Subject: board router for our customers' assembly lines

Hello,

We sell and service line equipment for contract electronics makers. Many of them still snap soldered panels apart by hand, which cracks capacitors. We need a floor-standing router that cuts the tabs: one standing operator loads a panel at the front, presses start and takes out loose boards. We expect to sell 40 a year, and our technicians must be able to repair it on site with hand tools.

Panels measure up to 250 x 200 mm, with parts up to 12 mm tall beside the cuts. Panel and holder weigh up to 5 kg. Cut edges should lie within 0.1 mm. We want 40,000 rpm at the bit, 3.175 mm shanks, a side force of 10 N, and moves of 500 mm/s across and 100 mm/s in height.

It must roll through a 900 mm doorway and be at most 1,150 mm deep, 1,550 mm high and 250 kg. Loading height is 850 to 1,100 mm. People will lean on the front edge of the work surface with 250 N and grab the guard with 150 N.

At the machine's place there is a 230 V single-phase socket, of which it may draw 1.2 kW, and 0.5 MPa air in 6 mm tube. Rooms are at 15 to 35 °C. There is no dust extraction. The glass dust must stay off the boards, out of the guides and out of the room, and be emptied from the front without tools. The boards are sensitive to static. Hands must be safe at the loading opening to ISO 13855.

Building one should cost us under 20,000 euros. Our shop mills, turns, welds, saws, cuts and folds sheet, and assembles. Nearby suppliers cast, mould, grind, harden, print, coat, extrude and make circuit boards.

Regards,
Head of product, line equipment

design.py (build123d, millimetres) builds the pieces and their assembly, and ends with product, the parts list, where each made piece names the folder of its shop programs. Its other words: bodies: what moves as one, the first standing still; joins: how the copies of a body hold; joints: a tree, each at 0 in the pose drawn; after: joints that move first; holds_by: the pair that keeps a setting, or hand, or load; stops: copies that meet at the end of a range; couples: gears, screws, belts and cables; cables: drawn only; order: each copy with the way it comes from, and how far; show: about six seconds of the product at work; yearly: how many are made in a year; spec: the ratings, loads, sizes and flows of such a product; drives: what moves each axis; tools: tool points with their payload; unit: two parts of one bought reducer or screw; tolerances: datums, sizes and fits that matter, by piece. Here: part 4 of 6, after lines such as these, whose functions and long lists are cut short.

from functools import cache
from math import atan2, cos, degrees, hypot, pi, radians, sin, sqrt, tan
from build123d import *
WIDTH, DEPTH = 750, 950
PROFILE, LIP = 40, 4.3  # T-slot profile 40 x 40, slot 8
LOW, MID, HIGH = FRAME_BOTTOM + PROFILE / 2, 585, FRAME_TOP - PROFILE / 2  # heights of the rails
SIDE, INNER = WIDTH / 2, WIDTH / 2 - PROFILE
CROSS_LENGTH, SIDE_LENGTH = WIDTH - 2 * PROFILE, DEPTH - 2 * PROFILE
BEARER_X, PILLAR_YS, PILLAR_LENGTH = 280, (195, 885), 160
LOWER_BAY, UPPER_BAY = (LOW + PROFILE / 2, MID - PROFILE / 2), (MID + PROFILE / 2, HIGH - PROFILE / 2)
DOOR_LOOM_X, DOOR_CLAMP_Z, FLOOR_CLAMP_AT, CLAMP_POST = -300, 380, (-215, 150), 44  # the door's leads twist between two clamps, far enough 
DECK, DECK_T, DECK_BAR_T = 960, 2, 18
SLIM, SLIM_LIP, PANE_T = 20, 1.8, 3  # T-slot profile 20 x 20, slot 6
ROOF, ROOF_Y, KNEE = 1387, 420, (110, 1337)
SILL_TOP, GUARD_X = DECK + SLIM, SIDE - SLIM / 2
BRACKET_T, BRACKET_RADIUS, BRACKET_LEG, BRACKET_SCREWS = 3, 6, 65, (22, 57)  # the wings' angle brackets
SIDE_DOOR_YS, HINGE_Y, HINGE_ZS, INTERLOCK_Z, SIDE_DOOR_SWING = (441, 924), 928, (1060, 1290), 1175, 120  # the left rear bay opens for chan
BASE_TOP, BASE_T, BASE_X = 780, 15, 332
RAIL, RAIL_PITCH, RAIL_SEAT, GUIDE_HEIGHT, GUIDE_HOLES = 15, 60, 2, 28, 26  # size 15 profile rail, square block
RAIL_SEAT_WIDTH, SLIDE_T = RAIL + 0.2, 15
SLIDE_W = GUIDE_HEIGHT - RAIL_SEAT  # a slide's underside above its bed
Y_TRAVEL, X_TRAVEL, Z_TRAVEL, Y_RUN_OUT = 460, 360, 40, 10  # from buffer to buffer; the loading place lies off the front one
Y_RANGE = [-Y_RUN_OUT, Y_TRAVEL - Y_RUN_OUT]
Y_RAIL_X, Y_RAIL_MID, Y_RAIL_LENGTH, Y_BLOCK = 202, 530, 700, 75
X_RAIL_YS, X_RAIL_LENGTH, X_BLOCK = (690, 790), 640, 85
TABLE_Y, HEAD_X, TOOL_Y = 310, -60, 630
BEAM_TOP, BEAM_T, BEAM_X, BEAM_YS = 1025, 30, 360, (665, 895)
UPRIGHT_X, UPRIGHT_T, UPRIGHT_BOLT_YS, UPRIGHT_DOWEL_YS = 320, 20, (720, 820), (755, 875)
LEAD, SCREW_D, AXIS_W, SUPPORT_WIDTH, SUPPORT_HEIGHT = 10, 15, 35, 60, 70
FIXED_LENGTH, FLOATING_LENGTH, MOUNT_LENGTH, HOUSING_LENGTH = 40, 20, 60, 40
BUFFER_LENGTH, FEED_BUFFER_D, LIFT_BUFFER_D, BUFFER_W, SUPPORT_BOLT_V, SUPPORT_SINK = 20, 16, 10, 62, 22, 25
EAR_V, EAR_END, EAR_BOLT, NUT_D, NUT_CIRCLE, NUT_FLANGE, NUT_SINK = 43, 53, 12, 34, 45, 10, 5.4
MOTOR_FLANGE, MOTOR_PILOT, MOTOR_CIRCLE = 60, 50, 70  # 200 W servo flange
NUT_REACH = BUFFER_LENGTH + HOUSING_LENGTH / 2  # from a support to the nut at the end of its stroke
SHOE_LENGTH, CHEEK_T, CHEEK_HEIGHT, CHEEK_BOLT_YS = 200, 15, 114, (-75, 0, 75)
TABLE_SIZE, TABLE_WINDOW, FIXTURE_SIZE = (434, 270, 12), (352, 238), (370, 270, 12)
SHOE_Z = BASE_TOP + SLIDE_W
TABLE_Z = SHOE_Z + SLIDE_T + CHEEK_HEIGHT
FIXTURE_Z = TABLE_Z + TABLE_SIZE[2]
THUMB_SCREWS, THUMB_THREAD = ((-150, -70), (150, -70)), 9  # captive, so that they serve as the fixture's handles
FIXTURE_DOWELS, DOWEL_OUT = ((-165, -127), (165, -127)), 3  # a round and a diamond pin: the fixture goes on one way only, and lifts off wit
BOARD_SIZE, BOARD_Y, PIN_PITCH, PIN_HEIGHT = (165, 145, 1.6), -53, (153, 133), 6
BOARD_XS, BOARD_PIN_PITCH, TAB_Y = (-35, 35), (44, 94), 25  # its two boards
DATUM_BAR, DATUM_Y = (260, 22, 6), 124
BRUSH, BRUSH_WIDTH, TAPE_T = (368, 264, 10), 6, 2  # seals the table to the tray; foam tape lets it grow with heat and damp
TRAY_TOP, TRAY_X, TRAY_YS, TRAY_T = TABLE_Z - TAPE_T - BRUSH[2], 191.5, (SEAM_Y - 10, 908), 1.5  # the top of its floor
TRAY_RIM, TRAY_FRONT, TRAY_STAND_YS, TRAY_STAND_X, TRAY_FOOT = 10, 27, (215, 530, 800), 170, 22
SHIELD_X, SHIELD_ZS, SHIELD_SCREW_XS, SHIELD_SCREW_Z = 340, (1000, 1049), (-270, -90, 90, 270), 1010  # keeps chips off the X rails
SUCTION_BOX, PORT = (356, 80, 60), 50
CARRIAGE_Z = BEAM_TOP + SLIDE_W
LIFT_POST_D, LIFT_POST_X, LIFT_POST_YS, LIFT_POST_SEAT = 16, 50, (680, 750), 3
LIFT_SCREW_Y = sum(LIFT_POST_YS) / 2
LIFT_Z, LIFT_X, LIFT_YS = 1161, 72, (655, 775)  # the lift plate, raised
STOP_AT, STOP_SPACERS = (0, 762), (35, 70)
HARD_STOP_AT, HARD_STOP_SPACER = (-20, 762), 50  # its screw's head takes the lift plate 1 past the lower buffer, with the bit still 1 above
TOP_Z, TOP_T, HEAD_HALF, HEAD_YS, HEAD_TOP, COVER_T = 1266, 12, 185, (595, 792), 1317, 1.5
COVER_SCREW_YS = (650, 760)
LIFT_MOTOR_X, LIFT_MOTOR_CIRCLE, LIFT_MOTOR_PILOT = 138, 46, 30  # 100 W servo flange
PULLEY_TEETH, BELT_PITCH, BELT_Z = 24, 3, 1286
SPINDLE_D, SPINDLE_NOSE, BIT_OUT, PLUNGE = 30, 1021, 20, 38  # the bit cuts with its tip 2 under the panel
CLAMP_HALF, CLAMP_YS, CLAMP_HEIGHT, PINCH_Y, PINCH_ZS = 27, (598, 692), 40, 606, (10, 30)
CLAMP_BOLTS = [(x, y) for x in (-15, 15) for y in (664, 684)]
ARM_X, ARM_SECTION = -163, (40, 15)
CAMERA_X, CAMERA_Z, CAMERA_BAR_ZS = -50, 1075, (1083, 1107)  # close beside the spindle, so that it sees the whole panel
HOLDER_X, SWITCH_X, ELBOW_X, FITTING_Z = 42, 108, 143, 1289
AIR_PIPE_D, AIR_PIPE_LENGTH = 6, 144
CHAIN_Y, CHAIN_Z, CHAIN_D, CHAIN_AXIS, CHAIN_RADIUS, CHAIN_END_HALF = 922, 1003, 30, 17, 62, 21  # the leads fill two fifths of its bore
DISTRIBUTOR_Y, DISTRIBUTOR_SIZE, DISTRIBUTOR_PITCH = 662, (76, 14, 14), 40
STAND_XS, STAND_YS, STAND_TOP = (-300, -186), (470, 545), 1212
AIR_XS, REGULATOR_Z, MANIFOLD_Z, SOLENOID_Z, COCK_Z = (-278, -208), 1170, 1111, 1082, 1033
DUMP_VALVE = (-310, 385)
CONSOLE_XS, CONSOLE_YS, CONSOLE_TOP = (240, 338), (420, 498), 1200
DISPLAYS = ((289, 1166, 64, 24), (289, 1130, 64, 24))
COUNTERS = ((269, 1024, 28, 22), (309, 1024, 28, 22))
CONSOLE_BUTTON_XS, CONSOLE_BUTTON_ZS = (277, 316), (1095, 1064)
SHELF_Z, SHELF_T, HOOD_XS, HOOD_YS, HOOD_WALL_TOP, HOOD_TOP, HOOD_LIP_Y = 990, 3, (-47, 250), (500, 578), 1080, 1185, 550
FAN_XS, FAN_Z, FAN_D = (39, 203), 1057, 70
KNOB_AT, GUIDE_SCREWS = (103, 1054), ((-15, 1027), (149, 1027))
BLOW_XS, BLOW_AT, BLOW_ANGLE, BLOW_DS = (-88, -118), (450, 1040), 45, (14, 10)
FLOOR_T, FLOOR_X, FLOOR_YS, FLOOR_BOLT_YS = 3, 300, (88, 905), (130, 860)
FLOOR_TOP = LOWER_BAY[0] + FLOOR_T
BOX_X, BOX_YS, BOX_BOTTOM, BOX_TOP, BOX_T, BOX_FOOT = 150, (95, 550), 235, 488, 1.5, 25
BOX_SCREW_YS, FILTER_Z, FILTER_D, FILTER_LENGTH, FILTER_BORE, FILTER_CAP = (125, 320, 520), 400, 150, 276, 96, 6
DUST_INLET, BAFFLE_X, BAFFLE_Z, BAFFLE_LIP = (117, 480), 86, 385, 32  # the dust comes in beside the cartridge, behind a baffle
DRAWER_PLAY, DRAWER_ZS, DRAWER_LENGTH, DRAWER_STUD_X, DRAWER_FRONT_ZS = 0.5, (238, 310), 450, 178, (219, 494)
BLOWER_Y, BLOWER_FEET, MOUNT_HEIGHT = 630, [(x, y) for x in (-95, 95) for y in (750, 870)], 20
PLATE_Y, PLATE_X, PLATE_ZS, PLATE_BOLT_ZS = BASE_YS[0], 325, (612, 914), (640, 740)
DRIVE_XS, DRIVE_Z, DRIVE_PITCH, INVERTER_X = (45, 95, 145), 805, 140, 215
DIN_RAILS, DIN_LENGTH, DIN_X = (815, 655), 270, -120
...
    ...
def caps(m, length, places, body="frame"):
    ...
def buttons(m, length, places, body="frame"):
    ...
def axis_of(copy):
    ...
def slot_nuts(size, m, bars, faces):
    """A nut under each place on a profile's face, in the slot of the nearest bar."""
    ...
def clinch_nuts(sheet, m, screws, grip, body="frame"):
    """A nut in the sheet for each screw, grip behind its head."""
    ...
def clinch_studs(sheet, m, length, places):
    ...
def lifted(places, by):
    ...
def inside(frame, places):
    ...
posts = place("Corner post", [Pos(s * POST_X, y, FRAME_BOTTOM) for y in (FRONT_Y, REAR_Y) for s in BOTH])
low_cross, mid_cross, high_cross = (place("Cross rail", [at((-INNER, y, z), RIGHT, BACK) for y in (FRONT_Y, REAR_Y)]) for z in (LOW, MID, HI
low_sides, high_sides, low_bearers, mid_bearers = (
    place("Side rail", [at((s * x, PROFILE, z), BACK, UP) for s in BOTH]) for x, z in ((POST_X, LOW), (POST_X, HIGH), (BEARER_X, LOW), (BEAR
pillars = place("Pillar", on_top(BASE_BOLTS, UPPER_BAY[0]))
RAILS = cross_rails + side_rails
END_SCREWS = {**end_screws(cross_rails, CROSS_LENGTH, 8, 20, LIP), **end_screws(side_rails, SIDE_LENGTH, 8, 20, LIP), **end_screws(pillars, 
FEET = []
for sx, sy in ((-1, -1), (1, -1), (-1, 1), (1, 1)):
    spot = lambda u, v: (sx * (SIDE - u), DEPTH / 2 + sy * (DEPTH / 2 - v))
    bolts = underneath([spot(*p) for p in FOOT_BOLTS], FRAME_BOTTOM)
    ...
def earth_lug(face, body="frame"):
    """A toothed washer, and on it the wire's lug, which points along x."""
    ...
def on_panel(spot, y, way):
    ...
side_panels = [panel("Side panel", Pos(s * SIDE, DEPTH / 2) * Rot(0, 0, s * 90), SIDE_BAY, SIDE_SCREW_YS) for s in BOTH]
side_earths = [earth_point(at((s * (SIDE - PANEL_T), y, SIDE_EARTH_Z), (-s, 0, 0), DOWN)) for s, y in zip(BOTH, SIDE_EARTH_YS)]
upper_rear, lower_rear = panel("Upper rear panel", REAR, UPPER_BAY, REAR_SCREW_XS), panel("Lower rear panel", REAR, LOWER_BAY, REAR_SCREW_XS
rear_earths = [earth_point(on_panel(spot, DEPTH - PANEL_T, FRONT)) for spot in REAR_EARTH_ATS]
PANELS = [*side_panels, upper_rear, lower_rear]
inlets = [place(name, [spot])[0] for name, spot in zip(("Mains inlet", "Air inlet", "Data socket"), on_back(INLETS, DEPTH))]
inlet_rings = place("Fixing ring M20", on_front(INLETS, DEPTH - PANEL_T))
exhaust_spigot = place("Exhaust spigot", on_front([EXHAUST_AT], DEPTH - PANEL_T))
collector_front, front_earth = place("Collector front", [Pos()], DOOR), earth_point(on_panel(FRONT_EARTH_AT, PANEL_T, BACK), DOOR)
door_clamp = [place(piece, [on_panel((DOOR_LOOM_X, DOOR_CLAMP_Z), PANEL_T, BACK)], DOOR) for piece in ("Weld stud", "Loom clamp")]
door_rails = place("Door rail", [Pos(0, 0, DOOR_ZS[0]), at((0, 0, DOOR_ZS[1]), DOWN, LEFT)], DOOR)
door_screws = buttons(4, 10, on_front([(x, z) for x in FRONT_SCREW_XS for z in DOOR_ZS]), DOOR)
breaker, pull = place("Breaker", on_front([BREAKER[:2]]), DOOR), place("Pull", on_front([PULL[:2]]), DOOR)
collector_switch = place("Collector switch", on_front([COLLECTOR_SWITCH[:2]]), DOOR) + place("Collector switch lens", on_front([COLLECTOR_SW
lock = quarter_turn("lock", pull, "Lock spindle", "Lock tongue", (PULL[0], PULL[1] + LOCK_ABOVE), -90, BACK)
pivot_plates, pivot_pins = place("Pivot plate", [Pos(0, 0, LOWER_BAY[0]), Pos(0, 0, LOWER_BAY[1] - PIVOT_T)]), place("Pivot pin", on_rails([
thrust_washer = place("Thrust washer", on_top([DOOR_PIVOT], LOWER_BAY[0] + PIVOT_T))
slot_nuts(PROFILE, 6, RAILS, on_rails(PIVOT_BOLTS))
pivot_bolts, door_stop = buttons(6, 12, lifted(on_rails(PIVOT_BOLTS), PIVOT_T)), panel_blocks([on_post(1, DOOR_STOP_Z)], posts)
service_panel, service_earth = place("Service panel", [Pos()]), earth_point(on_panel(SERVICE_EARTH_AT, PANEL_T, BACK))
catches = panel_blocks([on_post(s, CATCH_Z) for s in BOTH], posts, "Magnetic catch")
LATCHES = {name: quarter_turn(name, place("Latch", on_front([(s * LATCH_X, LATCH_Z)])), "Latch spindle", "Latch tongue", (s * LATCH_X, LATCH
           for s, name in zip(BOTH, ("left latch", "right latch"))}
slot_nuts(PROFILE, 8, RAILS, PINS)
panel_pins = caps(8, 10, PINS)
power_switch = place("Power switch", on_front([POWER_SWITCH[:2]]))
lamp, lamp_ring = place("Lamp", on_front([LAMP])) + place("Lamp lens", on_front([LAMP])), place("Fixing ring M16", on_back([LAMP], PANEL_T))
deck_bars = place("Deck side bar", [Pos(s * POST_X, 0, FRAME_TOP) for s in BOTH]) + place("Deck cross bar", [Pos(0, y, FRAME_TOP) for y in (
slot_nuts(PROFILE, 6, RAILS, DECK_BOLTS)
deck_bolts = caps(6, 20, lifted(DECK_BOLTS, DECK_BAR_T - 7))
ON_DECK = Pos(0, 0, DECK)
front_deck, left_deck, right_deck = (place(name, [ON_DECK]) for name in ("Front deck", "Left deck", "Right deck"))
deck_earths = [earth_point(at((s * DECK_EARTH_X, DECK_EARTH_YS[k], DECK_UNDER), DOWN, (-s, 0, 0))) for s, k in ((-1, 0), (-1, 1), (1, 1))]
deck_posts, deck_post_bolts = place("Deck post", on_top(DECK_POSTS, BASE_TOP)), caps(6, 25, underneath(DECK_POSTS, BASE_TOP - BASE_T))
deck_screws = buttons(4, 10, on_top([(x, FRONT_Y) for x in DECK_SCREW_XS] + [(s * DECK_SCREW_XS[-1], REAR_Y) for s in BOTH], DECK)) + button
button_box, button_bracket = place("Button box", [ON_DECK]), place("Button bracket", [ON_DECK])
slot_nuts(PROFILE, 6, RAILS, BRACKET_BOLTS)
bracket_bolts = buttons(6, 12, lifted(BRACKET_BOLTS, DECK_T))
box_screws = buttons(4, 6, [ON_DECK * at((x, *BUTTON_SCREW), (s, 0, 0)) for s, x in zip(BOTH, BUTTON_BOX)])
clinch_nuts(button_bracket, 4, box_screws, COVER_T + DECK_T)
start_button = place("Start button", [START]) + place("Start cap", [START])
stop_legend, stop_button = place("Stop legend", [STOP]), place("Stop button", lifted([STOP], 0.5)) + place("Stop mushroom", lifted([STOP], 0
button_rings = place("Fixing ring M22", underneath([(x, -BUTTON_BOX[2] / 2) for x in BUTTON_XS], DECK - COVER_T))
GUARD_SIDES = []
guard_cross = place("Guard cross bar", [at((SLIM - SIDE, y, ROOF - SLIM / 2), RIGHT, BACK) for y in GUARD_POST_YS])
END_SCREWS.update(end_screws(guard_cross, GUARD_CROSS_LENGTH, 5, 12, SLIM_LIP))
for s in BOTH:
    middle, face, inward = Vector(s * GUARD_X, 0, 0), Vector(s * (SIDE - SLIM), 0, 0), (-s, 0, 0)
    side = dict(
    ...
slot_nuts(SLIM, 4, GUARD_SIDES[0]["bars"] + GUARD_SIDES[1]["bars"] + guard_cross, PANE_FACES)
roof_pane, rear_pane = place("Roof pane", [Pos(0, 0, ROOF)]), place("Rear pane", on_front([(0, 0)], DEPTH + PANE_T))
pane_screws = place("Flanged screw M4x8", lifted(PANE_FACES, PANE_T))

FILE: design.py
# side door
HINGES, ACTUATOR = [at((-SIDE, HINGE_Y, z), LEFT, BACK) for z in HINGE_ZS], at((-SIDE, ACTUATOR_Y, INTERLOCK_Z), LEFT, BACK)
INTERLOCK = at((-GUARD_X, ROOF_Y + SLIM, INTERLOCK_Z), BACK, LEFT)
HINGE_FACES, INTERLOCK_FACES = [h * p for h in HINGES for p in on_top(HINGE_FIXED_SCREWS, 0)], inside(INTERLOCK, on_top(INTERLOCK_SCREWS, 0))
slot_nuts(SLIM, 4, GUARD_SIDES[0]["posts"], HINGE_FACES + INTERLOCK_FACES)
side_door = place("Side door", [at((-SIDE - PANE_T, 0, 0), RIGHT, BACK)], "side door")
hinges, hinge_screws = [place("Hinge", [h]) + place("Hinge leaf", [h], "side door") for h in HINGES], buttons(4, 8, lifted(HINGE_FACES, BRACKET_T))
interlock, interlock_screws = place("Interlock", [INTERLOCK]), buttons(4, 8, lifted(INTERLOCK_FACES, BRACKET_T))
actuator, door_knob = place("Interlock actuator", [ACTUATOR], "side door"), place("Door knob", lifted([ACTUATOR], PANE_T), "side door")
side_door_screws = place("Flanged screw M4x8", [h * p for h in HINGES for p in underneath(HINGE_DOOR_SCREWS, 0)]
                         + inside(ACTUATOR, on_top([(0, y) for y in about(ACTUATOR_PITCH / 2)], PANE_T)), "side door")


# X and Y axes
def bearing(size, frame, turning, standing):
    return place(f"Bearing {size} inner", [frame], turning) + place(f"Bearing {size} outer", [frame], standing)

def feed_unit(axis, bed, travel, nut_at, slide):
    """A ball screw with its supports, motor, buffers and sensors; the nut stands nut_at from the fixed support."""
    turning, far = f"{axis.lower()} screw", bed * Pos(-span(travel), 0)
    along = lambda u: bed * at((u, 0, AXIS_W), RIGHT, BACK)
    motor, housing = bed * at((FIXED_LENGTH + MOUNT_LENGTH, 0, AXIS_W), LEFT, FRONT), bed * Pos(nut_at, 0)
    sensors = [bed * Pos(u, v) * Rot(0, 0, angle) for u, v, angle in sensor_spots(travel)]
    return dict(
        screw=place(f"{axis} ball screw", [along(0)], turning) + place(f"{axis} ball nut", [along(nut_at + HOUSING_LENGTH / 2)], slide),
        housing=place("Nut housing", [housing], slide), nut_screws=caps(5, 16, inside(along(nut_at + HOUSING_LENGTH / 2), on_top(NUT_BOLTS, NUT_FLANGE - NUT_SINK)), slide),
        ear_bolts=caps(6, 40, inside(housing, on_top(EAR_BOLTS, SUPPORT_HEIGHT)), slide), ear_dowel=place("Dowel 5x16", [housing * Pos(0, EAR_V, SLIDE_W + SLIDE_T - 8)], slide),
        fixed=place("Fixed support", [bed]), floating=place("Floating support", [far]), dowels=place("Dowel 5x16", inside(bed, on_top(FIXED_DOWELS, -9)) + inside(far, on_top(FLOATING_DOWELS, -9))),
        buffers=place("Feed buffer", [bed * at((0, 0, BUFFER_W), LEFT), far * at((0, 0, BUFFER_W), RIGHT)]),
        pair=[bearing(7001, along(u), turning, "frame") for u in (22, 30)], lock_nut=place("Bearing nut M12", [along(38)], turning),
        end_bearing=bearing(6000, along(-span(travel) - 14), turning, "frame"), clip=place("Clip", [along(-span(travel) - 15)], turning),
        coupling=place("Coupling", [along(52)], turning), mount=place("Motor mount", [along(FIXED_LENGTH)]),
        motor=place("Servo", [motor]) + place("Servo rotor", [motor], turning) + place("Servo encoder", [motor]),
        motor_screws=caps(5, 80, inside(motor, underneath(on_circle(MOTOR_CIRCLE), -SERVO_FLANGE_T))),
        bolts=caps(6, 55, inside(bed, on_top(FIXED_BOLTS, SUPPORT_HEIGHT - SUPPORT_SINK)) + inside(far, on_top(FLOATING_BOLTS, SUPPORT_HEIGHT - SUPPORT_SINK))),
        sensors=place("Axis sensor", sensors), sensor_screws=caps(3, 10, lifted(sensors, 4)), toward=Plane(bed).x_dir)


def guides(axis, rails, length, block_places, slide):
    return dict(rails=place(f"{axis} rail", rails), blocks=place("Guide block", [r * Pos(u, 0) for r in rails for u in block_places], slide),
                screws=caps(4, 20, [r * Pos(u, 0, RAIL - RAIL_SINK) for r in rails for u in rail_holes(length)]))


base_plate, base_bolts = place("Base plate", [Pos(0, 0, BASE_TOP - BASE_T)]), caps(8, 25, on_top(BASE_BOLTS, BASE_TOP - BASE_BOLT_SINK))
BASE_EARTH = at((*BASE_EARTH_AT, BASE_TOP - BASE_T), DOWN, LEFT)
base_earth = [*earth_lug(BASE_EARTH), buttons(5, 12, lifted([BASE_EARTH], 1.4))]
uprights = place("Upright", [at((s * UPRIGHT_X, 0, BASE_TOP), RIGHT, BACK) for s in BOTH])
upright_bolts, upright_dowels = caps(8, 30, underneath(UPRIGHT_BOLTS, BASE_TOP - BASE_T)), place("Dowel 6x20", on_top(UPRIGHT_DOWELS, BASE_TOP - 9))
beam, beam_bolts = place("Beam", [Pos(0, 0, BEAM_TOP - BEAM_T)]), caps(8, 35, on_top(UPRIGHT_BOLTS, BEAM_TOP - 10))
beam_dowels = place("Dowel 6x20", on_top(UPRIGHT_DOWELS, BEAM_TOP - BEAM_T - 9))
shield, shield_screws = place("Rail shield", [Pos(0, BEAM_YS[0])]), buttons(4, 10, on_front([(x, SHIELD_SCREW_Z) for x in SHIELD_SCREW_XS], BEAM_YS[0] - COVER_T))
y_guides = guides("Y", [at((s * Y_RAIL_X, Y_RAIL_MID, BASE_TOP - RAIL_SEAT), UP, BACK) for s in BOTH], Y_RAIL_LENGTH, about(Y_BLOCK, TABLE_Y - Y_RAIL_MID), "table")
x_guides = guides("X", [Pos(0, y, BEAM_TOP - RAIL_SEAT) for y in X_RAIL_YS], X_RAIL_LENGTH, about(X_BLOCK, HEAD_X), "carriage")
y_feed = feed_unit("Y", Pos(0, 0, BASE_TOP) * Y_UNIT, Y_TRAVEL, -Y_RANGE[1] - NUT_REACH, "table")
x_feed = feed_unit("X", Pos(0, 0, BEAM_TOP) * X_UNIT, X_TRAVEL, -X_TRAVEL / 2 - HEAD_X - NUT_REACH, "carriage")

# table
SHOES = [Pos(s * Y_RAIL_X, TABLE_Y, SHOE_Z) * Rot(0, 0, 180 * (s < 0)) for s in BOTH]
shoes, cheeks = place("Shoe", SHOES, "table"), place("Cheek", [shoe * at((0, 0, SLIDE_T), RIGHT, BACK) for shoe in SHOES], "table")
cheek_bolts = [caps(6, 20, inside(shoe, underneath([(0, y) for y in CHEEK_BOLT_YS], 7)), "table") for shoe in SHOES]
shoe_screws = caps(4, 12, [shoe * p for shoe in SHOES for p in on_top(SHOE_SCREWS, SLIDE_T - GUIDE_SINK)], "table")
TABLE, FIXTURE = Pos(0, TABLE_Y, TABLE_Z), Pos(0, TABLE_Y, FIXTURE_Z + FIXTURE_SIZE[2])
table_frame, table_bolts = place("Table frame", [TABLE], "table"), caps(6, 20, inside(TABLE, on_top(TABLE_BOLTS, TABLE_SIZE[2] - 6.5)), "table")
table_dowels = [place(name, [TABLE * Pos(*spot, TABLE_SIZE[2] + DOWEL_OUT - 14)], "table")[0] for name, spot in zip(("Dowel 6x14", "Diamond pin"), FIXTURE_DOWELS)]
brush_tape, brush = place("Brush tape", [TABLE], "table"), place("Table brush", lifted([TABLE], -TAPE_T), "table")
fixture, locating_pins = place("Fixture", lifted([FIXTURE], -FIXTURE_SIZE[2]), "table"), place("Locating pin", inside(FIXTURE, on_top(LOCATING_PINS, 0)), "table")
datum_bar, datum_screws = place("Datum bar", [FIXTURE * Pos(0, DATUM_Y)], "table"), buttons(4, 16, inside(FIXTURE, on_top(DATUM_SCREWS, DATUM_BAR[2])), "table")
nest, nest_screws = place("Nest", [FIXTURE], "table"), buttons(3, 16, inside(FIXTURE, underneath(NEST_SCREWS, -FIXTURE_SIZE[2])), "table")
thumb_screws = place("Thumb screw", inside(FIXTURE, on_top(THUMB_SCREWS, 0)), "table")
WORK = FIXTURE * Pos(0, BOARD_Y, PIN_HEIGHT)
work = place("Panel", [WORK], "table") + place("Panel parts", inside(WORK, on_top([(x, 0) for x in BOARD_XS], BOARD_SIZE[2])), "table")

# suction
tray, tray_stands = place("Dust tray", [Pos(0, 0, TRAY_TOP)]), place("Tray stand", [Pos(0, y, BASE_TOP) for y in TRAY_STAND_YS])
tray_screws = buttons(4, 20, underneath(TRAY_SCREWS, BASE_TOP - BASE_T))
for k, copy in enumerate(tray_stands):
    clinch_nuts([copy], 4, tray_screws[k::len(tray_stands)], BASE_T + TRAY_T)
SUCTION = Pos(0, TOOL_Y, TRAY_TOP - TRAY_T - GASKET_GAP)
suction_box, suction_gasket = place("Suction box", [SUCTION]), place("Suction gasket", lifted([SUCTION], (GASKET_GAP - GASKET_T) / 2))
suction_ends = place("Suction end", inside(SUCTION, on_top([(x, 0) for x in about((SUCTION_BOX[0] - DECK_T) / 2)], 0)))
under_tray = lambda z: inside(SUCTION, underneath(SUCTION_STUDS, z))
clinch_studs(tray, 4, 10, under_tray(TRAY_T + GASKET_GAP))
suction_rings, suction_nuts = place("Stop ring M4", under_tray(GASKET_GAP)), place("Nut M4", under_tray(-DECK_T))
suction_spigot = place("Spigot", [SUCTION * at((0, 0, -SUCTION_BOX[2]), DOWN)])
CUFF, CLAMP_IN = at((0, BOX_YS[1] + DECK_T + 6, FILTER_Z), BACK, RIGHT), 12
hose = place("Hose", [at(HOSE_START, UP, (HOSE_RUN.X, HOSE_RUN.Y, 0))])
hose_clamps = place("Band clamp", [Pos(HOSE_START) * Pos(0, 0, CLAMP_IN), Pos(HOSE_START + HOSE_RUN) * Pos(0, 0, -CLAMP_IN)])
cuff, cuff_clamps = place("Cuff", [CUFF]), place("Band clamp", [CUFF * Pos(0, 0, z) for z in within((0, CUFF_LENGTH), CLAMP_IN)])
exhaust_hose = place("Exhaust hose", [at(EXHAUST_START, LEFT, BACK)])
exhaust_clamps = place("Exhaust clamp", lifted([at(EXHAUST_START, LEFT, UP), at(EXHAUST_START + EXHAUST_RUN, FRONT, LEFT)], CLAMP_IN))

# collector
FLOOR = Pos(0, 0, FLOOR_TOP)
floor, filter_box, filter_floor = (place(name, [FLOOR]) for name in ("Collector floor", "Filter box", "Filter floor"))
slot_nuts(PROFILE, 6, RAILS, on_top(FLOOR_BOLTS, LOWER_BAY[0]))
floor_bolts, filter_box_screws = buttons(6, 12, on_top(FLOOR_BOLTS, FLOOR_TOP)), buttons(4, 8, on_top(BOX_SCREWS, FLOOR_TOP + BOX_T))
floor_clamp = [place("Loom clamp", [at((*FLOOR_CLAMP_AT, FLOOR_TOP), UP, BACK)]), buttons(5, 12, underneath([FLOOR_CLAMP_AT], FLOOR_TOP - FLOOR_T))]
clinch_nuts(floor, 4, filter_box_screws, BOX_T + FLOOR_T)
drawer_frame, filter_wall = (place(name, [FLOOR * Pos(0, y)]) for name, y in zip(("Drawer frame", "Filter wall"), BOX_YS))
box_spigots = place("Spigot", [Pos(*DUST_INLET, BOX_TOP), at((0, BOX_YS[1] + DECK_T, FILTER_Z), BACK)])
baffle = place("Baffle", [Pos(0, DUST_INLET[1], BOX_TOP - BOX_T)])
runners = place("Runner", [Pos(s * (BOX_X - BOX_T), BOX_YS[0] + DRAWER_LENGTH / 2, DRAWER_ZS[0]) * Rot(0, 0, 180 * (s > 0)) for s in BOTH])
at_drawer = lambda y: inside(FLOOR, on_front(DRAWER_STUDS, y))
at_filter = lambda out, way=FRONT: [at((0, BOX_YS[1] - out, FILTER_Z), way, RIGHT)]
clinch_studs(drawer_frame, 6, 16, at_drawer(BOX_YS[0]))
FILTER_END = GASKET_GAP + FILTER_LENGTH
yoke, tie_rod = place("Filter yoke", at_filter(0)), place(f"Rod M6x{ROD_LENGTH}", at_filter(FILTER_END + 18))
rod_nuts = place("Nut M6", at_filter(YOKE_HEIGHT, BACK) + at_filter(YOKE_HEIGHT + DECK_T) + at_filter(FILTER_END - FILTER_CAP, BACK))  # the last one sets the gasket's squeeze
cartridge, filter_gasket, filter_nut = place("Filter", at_filter(GASKET_GAP)), place("Filter gasket", at_filter((GASKET_GAP - GASKET_T) / 2)), place("Wing nut", at_filter(FILTER_END))
drawer, drawer_front = place("Dust drawer", [Pos(0, DRAWER_Y, DRAWER_ZS[0])]), place("Drawer front", [FLOOR * Pos(0, DRAWER_Y)])
drawer_gasket = place("Drawer gasket", [FLOOR * Pos(0, DRAWER_Y + (GASKET_GAP - GASKET_T) / 2)])
drawer_rings, drawer_nuts = place("Stop ring M6", at_drawer(DRAWER_Y + GASKET_GAP)), place("Wing nut", at_drawer(DRAWER_Y - DECK_T))
handle = place("Handle", inside(FLOOR, on_front([(0, HANDLE_Z)], DRAWER_Y - DECK_T)))
handle_screws = caps(5, 12, inside(FLOOR, on_back([(x, HANDLE_Z) for x in about(HANDLE_PITCH / 2)], DRAWER_Y)))
mounts, blower = place("Rubber mount", on_top(BLOWER_FEET, FLOOR_TOP)), place("Blower", lifted([FLOOR], MOUNT_HEIGHT))
mount_screws, blower_screws = buttons(6, 10, underneath(BLOWER_FEET, FLOOR_TOP - FLOOR_T)), buttons(6, 12, on_top(BLOWER_FEET, FLOOR_TOP + MOUNT_HEIGHT + 4))
vacuum_switch = place("Vacuum switch", on_top([VACUUM_SWITCH], BOX_TOP))
vacuum_screws = caps(3, 6, on_top([(VACUUM_SWITCH[0] + u, VACUUM_SWITCH[1]) for u in about(26)], BOX_TOP + 3))
clinch_nuts(filter_box, 3, vacuum_screws, 3 + BOX_T)

# head
HEAD = Pos(HEAD_X, 0)
CARRIAGE, LIFT, TOP = (HEAD * Pos(0, 0, z) for z in (CARRIAGE_Z + SLIDE_T, LIFT_Z + SLIDE_T, TOP_Z))
carriage = place("Carriage", lifted([CARRIAGE], -SLIDE_T), "carriage")
carriage_screws = caps(4, 12, inside(CARRIAGE, on_top(CARRIAGE_SCREWS, -GUIDE_SINK)), "carriage")
lift_posts = place("Lift post", inside(CARRIAGE, on_top(LIFT_POSTS, -LIFT_POST_SEAT)), "carriage")
post_foot_bolts = caps(6, 20, inside(CARRIAGE, underneath(LIFT_POSTS, 6.5 - SLIDE_T)), "carriage")
post_top_bolts = caps(6, 20, inside(TOP, on_top(LIFT_POSTS, TOP_T)), "carriage")
LIFT_STOPS = (CARRIAGE * Pos(*STOP_AT), TOP * at((*STOP_AT, 0), DOWN))
stop_spacers = [place(f"Spacer M4x{length}", [frame], "carriage") for frame, length in zip(LIFT_STOPS, STOP_SPACERS)]
lift_buffers = place("Buffer", [frame * Pos(0, 0, length) for frame, length in zip(LIFT_STOPS, STOP_SPACERS)], "carriage")
HARD_STOP = CARRIAGE * Pos(*HARD_STOP_AT)
hard_stop = place(f"Spacer M4x{HARD_STOP_SPACER}", [HARD_STOP], "carriage") + caps(4, 8, lifted([HARD_STOP], HARD_STOP_SPACER), "carriage")
lift_springs = place("Lift spring", inside(CARRIAGE, on_top(LIFT_POSTS, 0)), "carriage")
sensor_post, chain_arm = place("Sensor post", [CARRIAGE], "carriage"), place("Chain arm", [CARRIAGE], "carriage")
carriage_bracket_screws = buttons(4, 10, inside(CARRIAGE, on_top(SENSOR_POST_SCREWS + CHAIN_ARM_SCREWS, DECK_T)), "carriage")
LIFT_SENSORS = [HEAD * at((SENSOR_POST_X + 2, SENSOR_POST_SCREWS[0][1], z), LEFT, way) for z, way in zip(LIFT_SENSOR_ZS, (DOWN, UP))]
lift_sensors, lift_sensor_screws = place("Axis sensor", LIFT_SENSORS, "carriage"), caps(3, 8, lifted(LIFT_SENSORS, 4), "carriage")
clinch_nuts(sensor_post, 3, lift_sensor_screws, 4 + DECK_T, "carriage")
trough = place("Chain trough", [Pos(0, 0, CHAIN_Z)])
trough_screws = buttons(4, 10, on_back([(x, BEAM_TOP - BEAM_T + 20) for x in TROUGH_SCREW_XS], BEAM_YS[1] + DECK_T))
CHAIN_ENDS = ((Pos(CHAIN_START_X, CHAIN_Y, CHAIN_Z), "frame"), (HEAD * at((CHAIN_END_X, CHAIN_Y, CHAIN_TOP), DOWN, RIGHT), "carriage"))
chain_ends = [place("Chain end", [frame], body) for frame, body in CHAIN_ENDS]
chain_screws = [caps(3, 8, inside(frame, underneath([(0, y - CHAIN_Y) for y in CHAIN_SCREW_YS], -DECK_T)), body) for frame, body in CHAIN_ENDS]

lift_plate = place("Lift plate", lifted([LIFT], -SLIDE_T), "lift")
bushings, bush_screws = place("Ball bushing", inside(LIFT, on_top(LIFT_POSTS, 0)), "lift"), caps(4, 16, inside(LIFT, on_top(BUSH_SCREWS, 6)), "lift")
SCREW = TOP * Pos(0, LIFT_SCREW_Y)
lift_screw = place("Z ball screw", [SCREW], "z screw") + place("Z ball nut", [LIFT * Pos(0, LIFT_SCREW_Y)], "lift")
lift_nut_screws = caps(4, 16, inside(LIFT, on_top(LIFT_NUT_SCREWS, 8)), "lift")
cup, lift_bearings = place("Bearing cup", [SCREW], "carriage"), [bearing(7000, SCREW * Pos(0, 0, z), "z screw", "carriage") for z in (-13, -5)]
lift_lock_nut = place("Bearing nut M10", lifted([SCREW], 3), "z screw")
top_plate, cup_screws = place("Top plate", [TOP], "carriage"), buttons(4, 20, inside(SCREW, on_top(CUP_SCREWS, TOP_T)), "carriage")
LIFT_MOTOR = SCREW * Pos(LIFT_MOTOR_X, 0)
lift_motor = [copy for piece, body in (("Lift servo", "carriage"), ("Lift rotor", "z rotor"), ("Lift brake", "carriage"), ("Lift encoder", "carriage")) for copy in place(piece, [LIFT_MOTOR], body)]
motor_washers = place("Washer M4", inside(LIFT_MOTOR, on_top(LIFT_MOTOR_SCREWS, TOP_T)), "carriage")
lift_motor_screws = buttons(4, 25, inside(LIFT_MOTOR, on_top(LIFT_MOTOR_SCREWS, TOP_T + 0.8)), "carriage")
lift_motor_nuts = place("Square nut", inside(LIFT_MOTOR, underneath(LIFT_MOTOR_SCREWS, -SERVO_FLANGE_T)), "carriage")
distributor = place("Air distributor", lifted([TOP], TOP_T), "carriage")
distributor_screws = caps(3, 20, inside(TOP, on_top(DISTRIBUTOR_SCREWS, TOP_T + DISTRIBUTOR_SIZE[2])), "carriage")
PULLEYS = ((LIFT_MOTOR * Pos(0, 0, BELT_Z - TOP_Z), "z rotor"), (SCREW * at((0, 0, BELT_Z - TOP_Z), DOWN, RIGHT), "z screw"))
motor_pulley, screw_pulley = (place("Pulley", [frame], body) for frame, body in PULLEYS)
motor_set_screw, screw_set_screw = (place("Set screw M3x5", [frame * at((8.5, 0, SET_SCREW_Z), RIGHT)], body) for frame, body in PULLEYS)
belt = place("Belt", [SCREW * Pos(LIFT_MOTOR_X / 2, 0, BELT_Z - TOP_Z)], "carriage")

CLAMP, NOSE = HEAD * Pos(0, 0, LIFT_Z - CLAMP_HEIGHT), HEAD * Pos(0, TOOL_Y, SPINDLE_NOSE)
clamp, clamp_bolts = place("Spindle clamp", [CLAMP], "lift"), caps(5, 25, inside(LIFT, on_top(CLAMP_BOLTS, 0)), "lift")
clamp_dowels = place("Dowel 4x16", inside(CLAMP, on_top([(0, y) for _, y in CLAMP_BOLTS[:2]], CLAMP_HEIGHT - 9)), "lift")
pinch_screws = caps(5, 35, [CLAMP * at((CLAMP_HALF - 12, PINCH_Y, z), RIGHT) for z in PINCH_ZS], "lift")
spindle, bit = place("Spindle", [NOSE], "lift") + place("Spindle shaft", [NOSE], "spindle"), place("Router bit", [NOSE], "spindle")
collet, collet_nut = place("Collet", [NOSE], "spindle"), place("Collet nut", [NOSE], "spindle")

ARM = TOP * Pos(ARM_X, ARM_Y)
camera_arm, arm_bolts = place("Camera arm", [ARM], "carriage"), caps(5, 25, inside(ARM, on_top([(x, 0) for x in ARM_SCREW_XS], TOP_T)), "carriage")
camera_bar = place("Camera bar", [HEAD * Pos(0, ARM_Y)], "carriage")
camera_bar_bolts = caps(5, 35, inside(ARM, underneath([(x, 0) for x in ARM_SCREW_XS], CAMERA_BAR_ZS[0] - TOP_Z)), "carriage")
CAMERA = HEAD * Pos(CAMERA_X, TOOL_Y, CAMERA_Z)
camera = place("Camera", [CAMERA], "carriage")
camera_screws = caps(3, 20, inside(CAMERA, on_front([(x, CAMERA_SCREW_Z) for x in CAMERA_SCREW_XS], ARM_Y - ARM_SECTION[1] / 2 - TOOL_Y)), "carriage")
head_cover = place("Head cover", [TOP], "carriage")
cover_screws = buttons(4, 8, [TOP * at((s * HEAD_HALF, y, TOP_T / 2), (s, 0, 0)) for s in BOTH for y in COVER_SCREW_YS], "carriage")
HOLDERS = [HEAD * Pos(s * HOLDER_X, HEAD_YS[0], FITTING_Z) for s in BOTH]
pipe_holders = place("Pipe holder", HOLDERS, "carriage")
holder_screws = caps(3, 8, [h * p for h in HOLDERS for p in on_back([(x, HOLDER_SCREW_ZS[0] - FITTING_Z) for x in about(7.5)], COVER_T)], "carriage")
air_pipes = place("Air pipe", [h * Pos(0, -PIPE_OUT, HOLDER_SIZE[2] / 2 + 4) for h in HOLDERS], "carriage")
pipe_knobs = place("Pipe knob", [h * at((s * (AIR_PIPE_D / 2 + 10), -PIPE_OUT, 10), (s, 0, 0)) for s, h in zip(BOTH, HOLDERS)], "carriage")
pressure_switches = place("Pressure switch", inside(HEAD, on_front([(s * SWITCH_X, SWITCH_Z - 2) for s in BOTH], HEAD_YS[0])), "carriage")
flow_valves = place("Flow valve", [HEAD * at((s * ELBOW_X, HEAD_YS[0], FITTING_Z), FRONT, RIGHT) * Rot(0, 0, 90 * (s > 0)) for s in BOTH], "carriage")
silencer = place("Silencer", inside(HEAD, on_top([SILENCER_AT], HEAD_TOP)), "carriage")
cover_nuts = place("Lock nut M12", inside(HEAD, on_back([(s * ELBOW_X, FITTING_Z) for s in BOTH], HEAD_YS[0] + COVER_T) + underneath([SILENCER_AT], HEAD_TOP - COVER_T)), "carriage")

# air stand
on_stand = lambda z, by=0: on_front([(x + by, z) for x in AIR_XS], STAND_YS[0])
stand, stand_screws = place("Air stand", [ON_DECK]), buttons(4, 8, underneath(STAND_SCREWS, DECK_UNDER))
regulators = [place("Regulator", [p]) + place("Regulator bowl", [p]) + place("Gauge", [p * Pos(-3, -19, 44)]) for p in on_stand(REGULATOR_Z)]
manifold, solenoids = place("Manifold", on_front([(sum(AIR_XS) / 2, MANIFOLD_Z)], STAND_YS[0])), place("Solenoid valve", on_stand(SOLENOID_Z))
device_screws = buttons(4, 10, on_back(STAND_DEVICE_SCREWS, STAND_YS[0] + DECK_T))
cocks = [place("Cock", [p]) + place("Cock handle", [p]) for p in on_stand(COCK_Z, 8)]
cock_nuts = place("Lock nut M12", on_back([(x + 8, COCK_Z) for x in AIR_XS], STAND_YS[0] + DECK_T))
dump_valve, dump_screws = place("Dump valve", on_top([DUMP_VALVE], DECK)), buttons(4, 8, on_top(DUMP_SCREWS, DECK + 3))
clinch_nuts(stand, 4, stand_screws, 2 * DECK_T)
clinch_nuts(left_deck, 4, dump_screws, 3 + DECK_T)

# control box
control_box, control_screws = place("Control box", [ON_DECK]), buttons(4, 8, underneath(CONSOLE_SCREWS, DECK_UNDER))
control_lid = place("Control lid", [ON_DECK])
lid_screws = buttons(4, 6, [at((x, y, z), (s, 0, 0)) for s, x in zip(BOTH, CONSOLE_XS) for y, z in LID_SCREWS])
clinch_nuts(control_box, 4, control_screws, 2 * DECK_T)
clinch_nuts(control_lid, 4, lid_screws, 2 * DECK_T)
on_console = lambda points: on_front([p[:2] for p in points], CONSOLE_YS[0])
displays = [place("Display", [p]) + place("Display screen", [p]) for p in on_console(DISPLAYS)] + [place("Counter", [p]) + place("Counter screen", [p]) for p in on_console(COUNTERS)]
CONSOLE_BUTTONS = [(x, z) for z in CONSOLE_BUTTON_ZS for x in CONSOLE_BUTTON_XS]
console_buttons = [place(f"{job} button", [p]) + place(f"{job} cap", [p]) for job, p in zip(("Ready", "Reset", "Home", "Mode"), on_console(CONSOLE_BUTTONS))]
console_rings = place("Fixing ring M16", on_back(CONSOLE_BUTTONS, CONSOLE_YS[0] + DECK_T))

# hood
shelf, hood, hood_wall = (place(name, [ON_DECK]) for name in ("Hood shelf", "Hood", "Hood wall"))
shelf_screws = buttons(4, 8, on_top(SHELF_SCREWS, DECK + SHELF_T) + [at((STAND_XS[1] + SHELF_T, y, z), RIGHT) for y, z in SHELF_STAND_SCREWS])
clinch_nuts(right_deck, 4, shelf_screws[:2], SHELF_T + DECK_T)
clinch_nuts(stand, 4, shelf_screws[2:], SHELF_T + DECK_T)
fans, fan_screws = place("Ioniser fan", on_front([(x, FAN_Z) for x in FAN_XS], HOOD_YS[1] - COVER_T)), caps(3, 8, on_back(FAN_SCREWS, HOOD_YS[1]))
ion_bar, ion_bar_screws = place("Ion bar", [Pos(ION_BAR_X, ION_BAR_Y, HOOD_TOP - COVER_T)]), caps(3, 8, on_top(ION_BAR_SCREWS, HOOD_TOP))
air_guide, guide_screws = place("Air guide", [Pos(0, HOOD_YS[0] + COVER_T)]), buttons(4, 6, on_front(GUIDE_SCREWS, HOOD_YS[0]))
clinch_nuts(air_guide, 4, guide_screws, 2 * COVER_T)
KNOB = Pos(KNOB_AT[0], HOOD_YS[0] - SLIDE_SIZE[1], KNOB_AT[1])
sensor_slide, star_knob = place("Sensor slide", on_front([KNOB_AT], HOOD_YS[0])), place("Star knob", [KNOB * at((0, 0, 0), FRONT)])
clinch_nuts(hood_wall, 6, star_knob, SLIDE_SIZE[1] + COVER_T)
sensor_bracket = place("Sensor bracket", [KNOB])
sensor_bracket_screws = buttons(4, 10, inside(KNOB, on_front([(0, z) for z in SENSOR_BRACKET_ZS], -DECK_T)))
panel_sensor = place("Panel sensor", [KNOB * Pos(sum(PANEL_SENSOR_XS) / 2, -14, -12 - DECK_T)])
panel_sensor_screws = caps(3, 8, inside(KNOB, on_top([(x, -14) for x in PANEL_SENSOR_XS], -12)))
SHELF = Pos(0, 0, SHELF_TOP)
blow_holder, blow_bolts = place("Blow holder", [SHELF]), caps(4, 16, inside(SHELF, on_top(HOLDER_FOOT_SCREWS, 10)))
PIPES = [SHELF * at(BLOW_ORIGIN + Vector(x, 0, 0), BLOW_WAY, RIGHT) for x in BLOW_XS]
TIPS = [pipe * Pos(0, 0, tip) for pipe, tip in zip(PIPES, BLOW_TIPS)]
blow_pipes = place("Ion pipe", TIPS[:1]) + place("Blow pipe", TIPS[1:])
nozzles = [place(f"Nozzle {d}", [tip * Rot(0, 0, turn)])[0] for d, tip, turn in zip(BLOW_DS, TIPS, NOZZLE_TURNS)]
pipe_set_screws = place("Set screw M5x8", [p * at((0, -d / 2 - 8, 0), FRONT) for p, d in zip(PIPES, BLOW_DS)])
ELBOW, COCK = (tip * Pos(0, 0, length) for tip, length in zip(TIPS, BLOW_LENGTHS))
pipe_elbow = place("Pipe elbow", [ELBOW])
blow_cock = place("Blow cock", [COCK]) + place("Blow lever", [COCK * Pos(0, 0, 8) * at((0, 18 / sqrt(2), 18 / sqrt(2)), (0, 1, 1), RIGHT)])
ioniser, ioniser_screws = place("Ioniser unit", [SHELF * Pos(IONISER_X, 0)]), buttons(4, 8, inside(SHELF, on_top([(IONISER_X, y) for y in IONISER_SCREW_YS], 3)))
clinch_nuts(shelf, 4, blow_bolts, 10 + SHELF_T)
clinch_nuts(shelf, 4, ioniser_screws, 3 + SHELF_T)

# electrical plate
FACE_Y = PLATE_Y - DECK_T
PLATE_BOLTS = on_front([(s * BEARER_X, z) for s in BOTH for z in PLATE_BOLT_ZS], PLATE_Y)
slot_nuts(PROFILE, 6, pillars, PLATE_BOLTS)
plate, plate_bolts = place("Electrical plate", [Pos(0, PLATE_Y)]), buttons(6, 12, lifted(PLATE_BOLTS, DECK_T))
din_rails, din_screws = place("Top-hat rail", on_front([(DIN_X, z) for z in DIN_RAILS], FACE_Y)), buttons(4, 6, on_front(DIN_SCREWS, FACE_Y - 1))
# Devices on the rails: piece, rail, x, and width, height, depth
MODULES = [("Power supply", 0, -205, (50, 110, 110)), *[("Safety relay", 0, x, (22.5, 100, 110)) for x in (-168, -145)], ("Motion controller", 0, -68, (130, 100, 80)),
           ("Noise filter", 1, -212, (40, 76, 60)), ("Terminal block", 1, -158, (56, 50, 45)), ("Contactor", 1, -102, (44, 70, 80)), ("Contactor", 1, -56, (44, 70, 80)),
           ("Blower relay", 1, -20, (22.5, 76, 75))]
MODULE_SIZES = {name: size for name, _, _, size in MODULES}
modules = [place(name, on_front([(x, DIN_RAILS[rail])], FACE_Y))[0] for name, rail, x, _ in MODULES]
drives = place("Servo drive", on_front([(x, DRIVE_Z + 4) for x in DRIVE_XS], FACE_Y)) + place("Spindle controller", on_front([(INVERTER_X, DRIVE_Z + 4)], FACE_Y))
drive_screws = caps(4, 8, on_front(DRIVE_SCREWS, FACE_Y - 3))
PLATE_EARTH = on_panel(EARTH_AT, FACE_Y, FRONT)
plate_earth = [buttons(5, 10, [on_panel(EARTH_AT, PLATE_Y, BACK)]), *earth_lug(PLATE_EARTH), place("Nut M5", lifted([PLATE_EARTH], 1.4))]
board_spacers = place("Spacer M3x10", on_front(IO_SCREWS, FACE_Y))
for m, screws, grip in ((4, din_screws, 1), (4, drive_screws, 3), (3, board_spacers, 0)):
    clinch_nuts(plate, m, screws, grip + DECK_T)

io_board, board_screws = place("IO board", on_front([IO_AT], FACE_Y - IO_SPACER)), caps(3, 8, on_front(IO_SCREWS, FACE_Y - IO_SPACER - IO_BOARD[2]))

# cable ways
grommets = [place("Grommet 12", [spot]) for spot in (
    *on_top([(s * CURTAIN_WAY[0], CURTAIN_WAY[1]) for s in BOTH], DECK), at((STAND_XS[1], *STAND_SIDE_WAY), RIGHT), *on_back([LID_WAY], CONSOLE_YS[1]),
    at((HOOD_XS[1] - COVER_T, *CHEEK_WAY), LEFT), at((HOOD_XS[0] + COVER_T, *FAN_WAY), RIGHT))]
stand_grommets = place("Grommet 12", on_front(STAND_FRONT_WAYS, STAND_YS[0]))
left_grommets = place("Grommet 20", on_top([DUMP_WAY], DECK)) + place("Grommet 40", on_top([STAND_WAY], DECK)) + place("Riser edging", on_top([(RISER_X, RISER_Y)], DECK))
right_grommets, window_edgings = place("Grommet 40", on_top([CONSOLE_WAY], DECK)), place("Window edging", on_front([(x, WAY_Z) for x in WAY_XS], FACE_Y))
hangers = place("Loom hanger", on_top(HANGERS, BASE_TOP - BASE_T))
cable_sleeve = place("Cable sleeve", on_back([(BEARER_X, HIGH)], PROFILE))


# ---------------------------------------------------------------- order of assembly
def first(copies):
    return [{"put": copies}]


def put(copies, way, travel):
    return [{"put": copies, "from": [round(v, 6) + 0 for v in Vector(way)], "travel": travel}]


def led(copies, *moves):
    """Along several straight moves, from their place outward."""
    return [{"put": copies, "path": [list(move) for move in moves]}]


def each(copies, way, travel):
    return [step for copy in copies for step in put([copy], way, travel)]


def drive(copies, travel=None):
    """Each copy comes along its own axis; a screw from a little more than its length."""
    ways = {}
    for copy in copies:
        length = travel or int(copy.rpartition("x")[2].partition("-")[0]) + 5
        ways.setdefault((tuple(round(v, 6) for v in axis_of(copy)), length), []).append(copy)
    return [step for (way, length), some in ways.items() for step in put(some, way, length)]


def group(name, steps, way=None, travel=None):
    """Built aside; a way without a travel is a list of moves."""
    whole = [f"@{name}"]
    return [{"group": name, "steps": steps}, *(put(whole, way, travel) if travel else led(whole, *way) if way else first(whole))]


def sheet(copies, way=None, travel=None):
    """A sheet with its clinch nuts and studs pressed in."""
    inserts = PRESSED_IN[copies[0]]
    steps = drive([c for c in inserts if "nut" in c], 5) + [step for c in inserts if "nut" not in c for step in put([c], -axis_of(c), 25)]
    return group(f"{copies[0]} prepared", first(copies) + steps, way, travel)


def bar(copy, way=None, travel=None):
    """A profile with its slot nuts and pillars slid on and its end screws started."""
    nuts = put(IN_SLOTS[copy], axis_of(copy), DEPTH) if copy in IN_SLOTS else []
    if copy in mid_bearers:
        k = 2 * mid_bearers.index(copy)
        nuts += bar(pillars[k], FRONT, 200) + bar(pillars[k + 1], BACK, 60)
    return group(f"{copy} prepared", first([copy]) + nuts + drive(END_SCREWS.get(copy, [])), way, travel)


def grid(cross, bearers):
    """Two bearers slide into the slots of two cross rails."""
    return bar(cross[0]) + bar(bearers[0], LEFT, 120) + bar(bearers[1], RIGHT, 120) + bar(cross[1], RIGHT, CROSS_LENGTH + 20)


def feed_steps(name, unit):
    out, back = unit["toward"], -unit["toward"]
    steps = first(unit["screw"]) + put(unit["housing"], back, 560) + drive(unit["nut_screws"]) + group(f"{name} fixed support", first(unit["fixed"]) + drive(unit["buffers"][:1], 12), out, 100)
    steps += put(unit["pair"][0], out, 60) + put(unit["pair"][1], out, 60) + put(unit["lock_nut"], out, 40) + put(unit["end_bearing"], back, 20)
    steps += put(unit["clip"], -Plane(WHERE[unit["clip"][0]]).x_dir, 20) + group(f"{name} floating support", first(unit["floating"]) + drive(unit["buffers"][1:], 12), back, 50)
    steps += put(unit["mount"], out, 40) + put(unit["coupling"], out, 55) + put(unit["motor"], out, 40) + drive(unit["motor_screws"])
    return group(name, steps, UP, 260) + drive(unit["bolts"] + unit["ear_bolts"])


def bed_steps(guide, unit, way):
    return put(guide["rails"], UP, 20) + drive(guide["screws"]) + put(guide["blocks"], way, 720) + put(unit["dowels"], UP, 20) + put(unit["sensors"], UP, 20) + drive(unit["sensor_screws"])


def guard_side(s, side):
    steps = bar(side["sill"][0]) + bar(side["posts"][0], BACK, 560) + bar(side["posts"][1], BACK, 60) + bar(side["top"][0], UP, 40) + bar(side["wing"][0], FRONT, 60) + bar(side["wing"][1], UP, 60)
    return group(f"guard side {s:+d}", steps + put(side["wing_brackets"] + side["curtain"], (-s, 0, 0), 25) + drive(side["screws"]), (s, 0, 0), 60) + drive(side["sill_screws"])


def stack(layers):
    return [step for copies in layers for step in drive(copies, 18)]


def units(some, way, travel):
    return [step for unit in some for step in put(unit, way, travel)]


def clamped(name, hose, clamps, ends, way, travel=None):
    """A hose with a band clamp slipped over each end."""
    return group(name, first(hose) + put(clamps[:1], ends[0], 30) + put(clamps[1:], ends[1], 30), way, travel)


def fix_blocks(some):
    return drive(some["blocks"], 10) + drive(some["bolts"])


order = grid(low_cross, low_bearers) + put(posts, UP, 60) + bar(low_sides[0], UP, 800) + bar(low_sides[1], UP, 800)
for k, foot in enumerate(FEET):
    order += put(foot["plate"], DOWN, 20) + drive(foot["bolts"]) + put(foot["caster"], DOWN, 20)
    order += led(foot["screws"][::2], (0, 0, -18), (0, -200, 0)) + led(foot["screws"][1::2], (0, 0, -18), (0, 80, 0), (0, 0, -100))
    order += group(f"foot {k + 1}", first(foot["foot"]) + put(foot["nut"], UP, 70), DOWN, 60)
order += group("collector", [
    *sheet(floor), *stack(floor_clamp), *put(mounts, UP, 20), *drive(mount_screws),
    *group("filter housing", [
        *sheet(filter_box), *put(baffle, DOWN, 280), *put(runners, DOWN, 120), *put(filter_floor, DOWN, 20),
        *group("filter wall", [*first(filter_wall), *group("yoke", first(yoke) + put(tie_rod, FRONT, 20) + drive(rod_nuts[:1], 12) + each(rod_nuts[1:], FRONT, ROD_LENGTH), FRONT, 20)], BACK, 310),
        *sheet(drawer_frame, FRONT, 20), *drive(box_spigots, 20), *put(vacuum_switch, UP, 20), *drive(vacuum_screws)], UP, 30),
    *drive(filter_box_screws), *clamped("cuff", cuff, cuff_clamps, (FRONT, BACK), BACK, 50), *put(blower, BACK, 60), *drive(blower_screws),
    *clamped("hose", hose, hose_clamps, (DOWN, UP), UP, 50)], UP, 760) + drive(floor_bolts)
order += put(door_stop["nuts"], UP, 680) + group("middle frame", grid(mid_cross, mid_bearers), UP, 400) + put(catches["nuts"], UP, 100)
order += group("base", [*first(base_plate), *bed_steps(y_guides, y_feed, FRONT), *put(upright_dowels, UP, 20), *put(uprights, UP, 30), *drive(upright_bolts),
                        *put(deck_posts, UP, 20), *drive(deck_post_bolts), *put(hangers, DOWN, 12), *stack(base_earth)], UP, 200) + drive(base_bolts)
for k, pressed in enumerate(([], put(y_feed["ear_dowel"], UP, 20))):
    order += group(f"table side {k + 1}", first([shoes[k]]) + pressed + put([cheeks[k]], UP, 20) + drive(cheek_bolts[k]), UP, 200)
order += drive(shoe_screws) + feed_steps("y feed", y_feed)
order += group("dust tray", [
    *sheet(tray), *[step for copy in tray_stands for step in sheet([copy], DOWN, 20)], *put(suction_gasket, DOWN, 20), *drive(suction_rings, 15),
    *group("suction box", first(suction_box) + put(suction_ends[:1], LEFT, 10) + put(suction_ends[1:], RIGHT, 10) + drive(suction_spigot, 20), DOWN, 60),
    *drive(suction_nuts, 10)], UP, 240) + drive(tray_screws)
order += group("table frame", first(table_frame) + put(table_dowels, UP, 25) + put(brush_tape, DOWN, 20) + put(brush, DOWN, 20), UP, 60) + drive(table_bolts)
order += group("electrics", [
    *sheet(plate), *drive(window_edgings, 10), *put(din_rails, FRONT, 20), *drive(din_screws), *put(modules, FRONT, 20), *put(drives, FRONT, 20), *drive(drive_screws),
    *stack(plate_earth), *drive(board_spacers), *put(io_board, FRONT, 20), *drive(board_screws)], FRONT, 200) + drive(plate_bolts)
order += drive(panel_pins) + fix_blocks(catches)
order += group("service panel", [
    *first(service_panel), *stack(service_earth), *units([latch["unit"] for latch in LATCHES.values()] + [power_switch, lamp], FRONT, 50), *drive(lamp_ring, 45),
    *[step for latch in LATCHES.values() for step in put(latch["tongue"], BACK, 10) + put(latch["washer"], BACK, 10) + drive(latch["screw"])]], [(0, 0, 10), (0, -80, 0)])
order += [step for rail in high_cross + high_sides for step in bar(rail, UP, 60)]
order += drive(cable_sleeve, 50)
for some in (*PANELS, door_stop):
    order += fix_blocks(some)
order += clamped("exhaust", exhaust_hose, exhaust_clamps, (RIGHT, BACK), [(-30, 0, 0), (0, 340, 0)])
order += each(deck_bars, UP, 30) + drive(deck_bolts)
order += group("left deck", [
    *sheet(left_deck), *stack(deck_earths[1]), *drive(left_grommets, 10),
    *group("air stand", [*sheet(stand), *drive(stand_grommets, 18), *units(regulators + cocks, FRONT, 30), *put(manifold + solenoids, FRONT, 30), *drive(device_screws), *drive(cock_nuts, 15)], UP, 30),
    *drive(stand_screws), *put(dump_valve, UP, 20), *drive(dump_screws)], UP, 80)
order += group("right deck", [
    *sheet(right_deck), *stack(deck_earths[2]), *drive(right_grommets, 10),
    *group("control box", [*sheet(control_box), *units(displays + console_buttons, FRONT, 60), *drive(console_rings, 45), *sheet(control_lid, BACK, 90), *drive(lid_screws)], UP, 30),
    *drive(control_screws)], UP, 80)
order += group("front deck", first(front_deck) + stack(deck_earths[0]), UP, 40) + drive(deck_screws) + stack(grommets[:4])
order += group("fixture", first(fixture) + put(locating_pins + datum_bar, UP, 15) + put(nest, UP, 15) + drive(datum_screws + nest_screws), UP, 40) + drive(thumb_screws, 30)
order += group("hood", [
    *sheet(shelf), *put(hood, UP, 20), *sheet(hood_wall, FRONT, 20), *sheet(air_guide, [(0, 6, 0), (0, 0, 180)]), *drive(guide_screws),
    *stack(grommets[4:]), *put(ion_bar, DOWN, 30), *drive(ion_bar_screws), *put(fans, UP, 65), *drive(fan_screws),
    *group("panel sensor", [*first(sensor_slide), *put(sensor_bracket, FRONT, 10), *drive(sensor_bracket_screws), *put(panel_sensor, DOWN, 20), *drive(panel_sensor_screws)], FRONT, 20),
    *drive(star_knob, 25), *put(blow_holder, UP, 20), *drive(blow_bolts)], UP, 400) + drive(shelf_screws)
order += put(ioniser, UP, 60) + drive(ioniser_screws) + put(blow_pipes, BLOW_WAY, 260) + drive(pipe_set_screws) + put(blow_cock, BLOW_WAY, 15) + put(pipe_elbow, BLOW_WAY, 15)
order += put(nozzles, -BLOW_WAY, 15)
order += group("beam", [*first(beam), *put(beam_dowels, DOWN, 20), *bed_steps(x_guides, x_feed, LEFT), *put(shield, FRONT, 20), *drive(shield_screws),
                        *put(trough, BACK, 20), *drive(trough_screws), *put(chain_ends[0], UP, 20), *drive(chain_screws[0])], UP, 40) + drive(beam_bolts)
order += group("carriage", [
    *first(carriage), *put(lift_posts, UP, 20), *drive(post_foot_bolts), *drive(stop_spacers[0]), *drive(lift_buffers[:1], 12), *drive(hard_stop[:1]), *drive(hard_stop[1:]),
    *put(x_feed["ear_dowel"], UP, 20)], UP, 40) + drive(carriage_screws)
order += feed_steps("x feed", x_feed)
order += group("lift sensors", sheet(sensor_post) + drive(lift_sensors, 10) + drive(lift_sensor_screws), UP, 30)
order += group("chain arm", first(chain_arm) + put(chain_ends[1], DOWN, 20) + drive(chain_screws[1]), UP, 60) + drive(carriage_bracket_screws)
order += put(lift_springs, UP, 220)
order += group("lift", [
    *first(lift_plate), *put(bushings, UP, 70), *drive(bush_screws), *group("spindle clamp", first(clamp) + put(clamp_dowels, UP, 15), DOWN, 70), *drive(clamp_bolts),
    *put(spindle, UP, 150), *drive(pinch_screws), *put(collet, DOWN, 20), *put(collet_nut, DOWN, 15), *put(bit, DOWN, 25), *put(lift_screw, UP, 90), *drive(lift_nut_screws),
    *put(cup, UP, 60), *units(lift_bearings, UP, 55), *put(lift_lock_nut, UP, 40)], UP, 290)
order += group("top plate", [
    *first(top_plate), *drive(stop_spacers[1]), *drive(lift_buffers[1:], 12),
    *group("camera", first(camera_arm) + put(camera_bar, DOWN, 20) + drive(camera_bar_bolts) + put(camera, BACK, 20) + drive(camera_screws), DOWN, 20), *drive(arm_bolts),
    *group("lift motor", first(lift_motor) + put(motor_pulley, UP, 30) + drive(motor_set_screw), DOWN, 40), *put(motor_washers, UP, 10), *drive(lift_motor_screws),
    *led(lift_motor_nuts[:1], (0, 0, -10), (80, 0, 0)), *led(lift_motor_nuts[1:], (0, 0, -10), (0, -160, 0)),
    *put(distributor, UP, 10), *drive(distributor_screws)], UP, 260)
order += drive(post_top_bolts + cup_screws) + put(belt, UP, 30) + put(screw_pulley, UP, 30) + drive(screw_set_screw)
order += group("head cover", [
    *first(head_cover), *put(pipe_holders + pressure_switches + flow_valves, FRONT, 30), *drive(holder_screws), *put(silencer, UP, 20), *drive(cover_nuts, 15),
    *put(air_pipes, DOWN, 50), *drive(pipe_knobs, 15)], UP, 170) + drive(cover_screws)
order += guard_side(-1, GUARD_SIDES[0]) + guard_side(1, GUARD_SIDES[1]) + bar(guard_cross[0], UP, 40) + bar(guard_cross[1], UP, 40)
for s, side in zip(BOTH, GUARD_SIDES):
    order += put(side["bracket"], (-s, 0, -1), 20) + drive(side["bracket_screws"], 45) + put(side["pane"], (s, 0, 0), 20) + drive(side["pane_screws"])
order += put(interlock, BACK, 20) + drive(interlock_screws)
order += group("side door", [*first(side_door), *units(hinges, LEFT, 20), *put(actuator, RIGHT, 20), *drive(side_door_screws), *drive(door_knob, 15)], LEFT, 30) + drive(hinge_screws)
order += put(roof_pane, UP, 20) + put(rear_pane, BACK, 20) + drive(pane_screws)
order += sheet(button_bracket, FRONT, 20) + drive(bracket_bolts)
order += group("button box", [*first(button_box), *put(stop_legend, UP, 10), *units([start_button, stop_button], UP, 50), *drive(button_rings, 45)], UP, 70) + drive(box_screws)
order += put(filter_gasket, FRONT, 560) + put(cartridge, FRONT, 560) + drive(filter_nut, 25) + put(drawer_gasket, FRONT, 100) + drive(drawer_rings, 20)
order += group("dust drawer", [*first(drawer), *put(drawer_front, FRONT, 10), *put(handle, FRONT, 10), *drive(handle_screws)], FRONT, 560) + drive(drawer_nuts, 20)
order += group("collector door", [
    *first(collector_front), *stack(front_earth + door_clamp), *put(door_rails, BACK, 20), *drive(door_screws), *units([breaker, lock["unit"], collector_switch], FRONT, 70),
    *group("lower pivot", first(pivot_plates[:1]) + drive(pivot_pins[:1], 5) + put(thrust_washer, UP, 12), DOWN, 15),
    *group("upper pivot", first(pivot_plates[1:]) + drive(pivot_pins[1:], 5), UP, 15)], FRONT, 80)
order += led(pivot_bolts[:2], (0, 0, 40), (0, 50, 0), (-150, 0, 0)) + led(pivot_bolts[2:], (0, 0, -30), (0, 50, 0), (-150, 0, 0))
order += led(lock["tongue"], (0, 4, 0), (-10, 0, 0), (0, 60, 0)) + put(lock["washer"], BACK, 10) + drive(lock["screw"])
order += group("upper rear panel", first(upper_rear["sheet"]) + put(inlets, BACK, 20) + drive(inlet_rings, 15) + stack(rear_earths[0]), BACK, 30)
order += group("lower rear panel", first(lower_rear["sheet"]) + drive(exhaust_spigot, 20) + stack(rear_earths[1]), BACK, 50)
for s, some, earth in zip(BOTH, side_panels, side_earths):
    order += group(f"side panel {s:+d}", first(some["sheet"]) + stack(earth), (s, 0, 0), 30)

order += drive([screw for some in PANELS for screw in some["screws"]]) + put(work, UP, 20)
